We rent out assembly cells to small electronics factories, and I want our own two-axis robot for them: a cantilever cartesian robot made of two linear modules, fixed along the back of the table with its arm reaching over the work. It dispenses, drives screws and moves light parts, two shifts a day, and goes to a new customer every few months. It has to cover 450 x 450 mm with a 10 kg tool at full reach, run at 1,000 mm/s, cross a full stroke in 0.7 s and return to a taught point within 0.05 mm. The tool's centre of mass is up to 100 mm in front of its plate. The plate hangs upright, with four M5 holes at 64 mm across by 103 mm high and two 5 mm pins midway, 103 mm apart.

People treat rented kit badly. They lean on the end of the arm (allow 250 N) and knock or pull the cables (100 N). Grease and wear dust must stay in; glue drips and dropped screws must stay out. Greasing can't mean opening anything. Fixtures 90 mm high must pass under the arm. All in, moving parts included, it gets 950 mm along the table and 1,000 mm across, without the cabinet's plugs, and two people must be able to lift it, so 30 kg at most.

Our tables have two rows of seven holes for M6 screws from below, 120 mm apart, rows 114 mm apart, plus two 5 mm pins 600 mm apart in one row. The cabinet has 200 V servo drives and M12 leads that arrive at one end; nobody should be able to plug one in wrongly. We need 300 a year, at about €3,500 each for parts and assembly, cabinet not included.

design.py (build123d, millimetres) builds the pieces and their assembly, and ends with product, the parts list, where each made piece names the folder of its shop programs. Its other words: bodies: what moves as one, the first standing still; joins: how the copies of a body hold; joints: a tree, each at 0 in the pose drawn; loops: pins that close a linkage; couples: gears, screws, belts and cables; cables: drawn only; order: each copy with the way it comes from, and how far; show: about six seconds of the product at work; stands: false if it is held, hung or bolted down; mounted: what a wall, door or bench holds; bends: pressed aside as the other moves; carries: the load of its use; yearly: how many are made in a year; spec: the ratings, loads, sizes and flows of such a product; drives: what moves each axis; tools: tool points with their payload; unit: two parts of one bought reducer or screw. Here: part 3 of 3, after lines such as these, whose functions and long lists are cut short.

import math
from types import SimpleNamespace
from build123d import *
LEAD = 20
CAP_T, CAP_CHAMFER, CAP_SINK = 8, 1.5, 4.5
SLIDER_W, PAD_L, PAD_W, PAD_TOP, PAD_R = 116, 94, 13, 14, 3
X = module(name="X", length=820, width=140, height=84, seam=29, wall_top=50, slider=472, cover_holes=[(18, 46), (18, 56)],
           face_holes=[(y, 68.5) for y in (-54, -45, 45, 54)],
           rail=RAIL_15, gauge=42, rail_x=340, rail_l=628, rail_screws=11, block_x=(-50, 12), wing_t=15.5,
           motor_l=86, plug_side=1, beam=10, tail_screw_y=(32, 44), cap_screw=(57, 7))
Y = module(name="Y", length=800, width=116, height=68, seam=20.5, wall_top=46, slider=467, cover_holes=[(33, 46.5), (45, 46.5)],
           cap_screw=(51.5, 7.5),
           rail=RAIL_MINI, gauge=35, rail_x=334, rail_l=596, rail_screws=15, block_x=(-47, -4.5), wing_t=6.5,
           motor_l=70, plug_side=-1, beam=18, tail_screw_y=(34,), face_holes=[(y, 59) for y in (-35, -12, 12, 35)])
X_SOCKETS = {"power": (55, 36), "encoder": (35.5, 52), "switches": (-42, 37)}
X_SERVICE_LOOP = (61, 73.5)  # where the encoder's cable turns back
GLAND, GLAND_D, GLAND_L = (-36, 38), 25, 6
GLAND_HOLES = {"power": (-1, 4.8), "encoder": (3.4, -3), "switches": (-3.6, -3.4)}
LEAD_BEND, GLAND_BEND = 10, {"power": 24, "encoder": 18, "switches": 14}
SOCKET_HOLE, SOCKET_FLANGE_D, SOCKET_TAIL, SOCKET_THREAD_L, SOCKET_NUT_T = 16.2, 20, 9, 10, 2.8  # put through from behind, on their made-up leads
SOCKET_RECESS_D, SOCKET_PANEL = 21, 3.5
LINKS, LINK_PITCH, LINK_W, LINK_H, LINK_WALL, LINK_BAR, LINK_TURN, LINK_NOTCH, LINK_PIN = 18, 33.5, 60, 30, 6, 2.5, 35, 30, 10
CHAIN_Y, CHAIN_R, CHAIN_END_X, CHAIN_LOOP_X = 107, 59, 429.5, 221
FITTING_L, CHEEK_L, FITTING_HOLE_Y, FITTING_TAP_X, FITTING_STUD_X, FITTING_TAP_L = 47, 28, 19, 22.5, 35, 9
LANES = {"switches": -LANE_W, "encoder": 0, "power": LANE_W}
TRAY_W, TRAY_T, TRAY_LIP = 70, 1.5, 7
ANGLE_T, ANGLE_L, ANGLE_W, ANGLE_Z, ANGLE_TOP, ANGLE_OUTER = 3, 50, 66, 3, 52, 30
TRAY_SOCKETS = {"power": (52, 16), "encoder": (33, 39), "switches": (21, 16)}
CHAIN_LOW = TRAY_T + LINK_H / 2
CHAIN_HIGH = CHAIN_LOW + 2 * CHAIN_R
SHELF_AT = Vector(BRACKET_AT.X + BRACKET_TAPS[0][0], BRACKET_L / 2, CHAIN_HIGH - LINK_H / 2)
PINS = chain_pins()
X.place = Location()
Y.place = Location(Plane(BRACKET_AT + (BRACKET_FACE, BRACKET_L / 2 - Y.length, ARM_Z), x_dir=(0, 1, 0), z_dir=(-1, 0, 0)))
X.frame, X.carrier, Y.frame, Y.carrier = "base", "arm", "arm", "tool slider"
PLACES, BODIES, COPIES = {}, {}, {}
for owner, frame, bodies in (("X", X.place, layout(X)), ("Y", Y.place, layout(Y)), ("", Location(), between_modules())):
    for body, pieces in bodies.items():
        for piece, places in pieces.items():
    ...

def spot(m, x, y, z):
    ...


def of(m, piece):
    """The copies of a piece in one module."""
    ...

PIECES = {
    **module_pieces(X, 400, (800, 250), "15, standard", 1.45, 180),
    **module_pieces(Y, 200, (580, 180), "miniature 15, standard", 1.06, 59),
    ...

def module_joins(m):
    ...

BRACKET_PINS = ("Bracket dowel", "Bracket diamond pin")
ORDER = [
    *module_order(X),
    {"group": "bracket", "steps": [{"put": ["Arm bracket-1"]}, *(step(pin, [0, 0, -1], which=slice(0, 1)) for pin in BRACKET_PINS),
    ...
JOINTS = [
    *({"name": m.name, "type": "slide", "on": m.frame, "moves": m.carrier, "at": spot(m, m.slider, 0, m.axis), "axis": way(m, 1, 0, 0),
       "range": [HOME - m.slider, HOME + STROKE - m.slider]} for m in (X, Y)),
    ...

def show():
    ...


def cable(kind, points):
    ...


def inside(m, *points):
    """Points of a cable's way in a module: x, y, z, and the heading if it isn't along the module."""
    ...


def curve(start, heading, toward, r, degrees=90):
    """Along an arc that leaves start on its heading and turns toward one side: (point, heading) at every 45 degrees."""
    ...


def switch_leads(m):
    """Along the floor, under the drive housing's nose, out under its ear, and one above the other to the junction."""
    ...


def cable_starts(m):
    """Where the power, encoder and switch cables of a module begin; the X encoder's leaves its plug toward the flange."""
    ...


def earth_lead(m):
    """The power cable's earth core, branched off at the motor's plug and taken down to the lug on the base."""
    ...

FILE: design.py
def x_cable(kind):
    """From its plug to its socket; the encoder's has a service loop, so that the cap can be drawn back."""
    start, end = Vector(cable_starts(X)[kind]), Vector(X.length - SOCKET_PANEL - SOCKET_TAIL, *X_SOCKETS[kind])
    if kind != "encoder":
        return cable(kind, inside(X, tuple(start), tuple(end)))
    out, home = Vector(start.X, *X_SERVICE_LOOP) - start, end - Vector(end.X, *X_SERVICE_LOOP)
    r = home.length / 2
    swing = curve((end.X - 2 * r, *X_SERVICE_LOOP), (1, 0, 0), home, r)
    points = [*curve(start - (4, 0, 0), (-1, 0, 0), out, out.length / 2, 180), *swing, *curve(*swing[-1], (1, 0, 0), r)[1:]]
    return cable(kind, inside(X, (*start, (-1, 0, 0)), *((*p, h) for p, h in points)))


def y_cable(kind):
    """Through the gland, round in a standing loop to the clamp of the moving fitting, through the chain to that of the fixed one,
    and along the tray to a socket."""
    y, z = (a + b for a, b in zip(GLAND, GLAND_HOLES[kind]))
    past = [(Y.length - 28, y, z + 3.3, (1, 0, -0.18))] if kind == "power" else []  # over the encoder's plug
    lane, out, grip = CHAIN_Y + LANES[kind], spot(Y, Y.length + GLAND_L, y, z), CHAIN_END_X + FITTING_L
    top = Vector(grip + 2, out[1] + GLAND_BEND[kind], out[2])
    drop = Vector(top.X, lane, CHAIN_HIGH) - top
    loop = curve(out, (0, 1, 0), (1, 0, 0), GLAND_BEND[kind]) + curve(top, (1, 0, 0), drop, drop.length / 2, 180)
    links = [[f"link {k + 1}", [(a[0] + b[0]) / 2, lane, (a[1] + b[1]) / 2], [a[0] - b[0], 0, a[1] - b[1]]] for k, (a, b) in enumerate(zip(PINS, PINS[1:]))]
    end, socket, high = PINS[0][0] + FITTING_L, X.width / 2 + TRAY_SOCKETS[kind][0], TRAY_SOCKETS[kind][1]
    return cable(kind, [
        *inside(Y, cable_starts(Y)[kind], *past, (Y.length - CAP_T, y, z)),
        *(["arm", [round(v, 2) for v in p], [round(v, 3) for v in h]] for p, h in loop),
        *(["arm", [x, lane, CHAIN_HIGH], [-1, 0, 0]] for x in (grip - 8, CHAIN_END_X)), *links[::-1],
        *(["base", point, [1, 0, 0]] for point in ([end - 8, lane, CHAIN_LOW], [end + 2, lane, CHAIN_LOW], [end + 90, lane, TRAY_T + 4],
                                                   [X.length - 130, socket, TRAY_T + 4], [X.length - ANGLE_T - SOCKET_TAIL, socket, high]))])


def thrust(newton_metres):
    return round(2 * math.pi * 0.9 * newton_metres * 1000 / LEAD)


product = {
    "name": "Two-axis cantilever linear module robot, strip sealed, 450 x 450",
    "yearly": 300,
    "pieces": PIECES,
    "bodies": BODIES,
    "joins": [*module_joins(X), *module_joins(Y), *([pin, "Arm bracket-1", "press"] for piece in BRACKET_PINS for pin in COPIES["", piece]),
              *([stud, "Chain tray-1", "press"] for stud in COPIES["", "Tray stud"])],
    "joints": JOINTS,
    "loops": [{"between": [f"link {LINKS}", "arm"], "at": [CHAIN_END_X, CHAIN_Y, CHAIN_HIGH], "axis": [0, 1, 0]}],
    "couples": [{"follows": f"{m.name} screw", "drive": m.name, "ratio": -360 / LEAD, "between": of(m, "ball screw") + of(m, "ball nut"), "unit": True}
                for m in (X, Y)],
    "bends": [[of(m, "seal strip")[0], copy] for m in (X, Y) for piece in ("Strip guide", "Strip wiper") for copy in of(m, piece)],
    "drives": [{"joint": m.name, "by": of(m, "motor") + of(m, "motor rotor"), "rated": thrust(torque), "peak": thrust(3 * torque),
                "speed": 3000 * LEAD // 60, "brake": False} for m, torque in ((X, 1.27), (Y, 0.64))],
    "tools": [{"on": "Slider-2", "at": spot(Y, Y.slider, 0, Y.height + PAD_TOP), "payload_kg": 10}],
    "carries": [{"on": ["Slider-2"], "newtons": 100}],
    # Supplies, all from the cabinet (controller, two servo drives, safety relay), which is left out:
    #   200 V three-phase from drive X, 2.8 A (8.4 A peak): X motor, by the S coded socket in the X motor cap; 4 x 0.75 mm2 with earth.
    #   200 V three-phase from drive Y, 1.6 A (4.8 A peak): Y motor, by the K coded socket at the tray's end and the chain; 4 x 0.75 mm2 with earth.
    #   5 V 0.2 A from each drive: its encoder, by an A coded socket (X 8 pins, Y 12) and a shielded cable of three pairs.
    #   24 V 0.1 A from the controller: each axis's home and two normally closed limit switches, by a 5 pin socket (X B coded, Y A coded),
    #   five cores and the junction. A limit makes its drive brake with peak torque.
    #   Each drive limits its motor's current and trips on overload; a breaker in the cabinet guards both.
    #   Each earth core bonds its socket's shell, its motor and, by a lug on a toothed washer on a bare pad, its base.
    #   Toothed washers bond the tray to the X base; covers and caps enclose only sheathed cables and shrouded plugs.
    #   No holding brakes, no fans. The stop button brakes both drives to a stand (stop category 1) and then takes their torque off;
    #   if the mains fail, each drive shorts its motor's windings.
    "cables": [*switch_leads(X), *switch_leads(Y), earth_lead(X), earth_lead(Y),
               *(x_cable(kind) for kind in LANES), *(y_cable(kind) for kind in LANES)],
    "order": ORDER,
    "show": show(),
    "stands": False,
    "mounted": ["X base-1"],  # by fourteen M6 through the table into its underside, and two dowels; the robot runs behind the cell's guard
    "spec": {"grams": 25000,
             "loads": [{"on": "Y base-1", "newtons": 250, "way": [0, 0, -1], "at": spot(Y, CAP_T + 10, -Y.width / 2, 10)},  # leant on at the tip
                       {"on": "Socket bracket-1", "newtons": 100, "way": [-1, 0, 0], "at": [X.length, X.width / 2 + TRAY_SOCKETS["power"][0], 28]},
                       {"on": "Chain bracket-1", "newtons": 100, "way": [0, 0, -1], "at": [CHAIN_END_X + FITTING_TAP_X, CHAIN_Y, SHELF_AT.Z]}]},
}
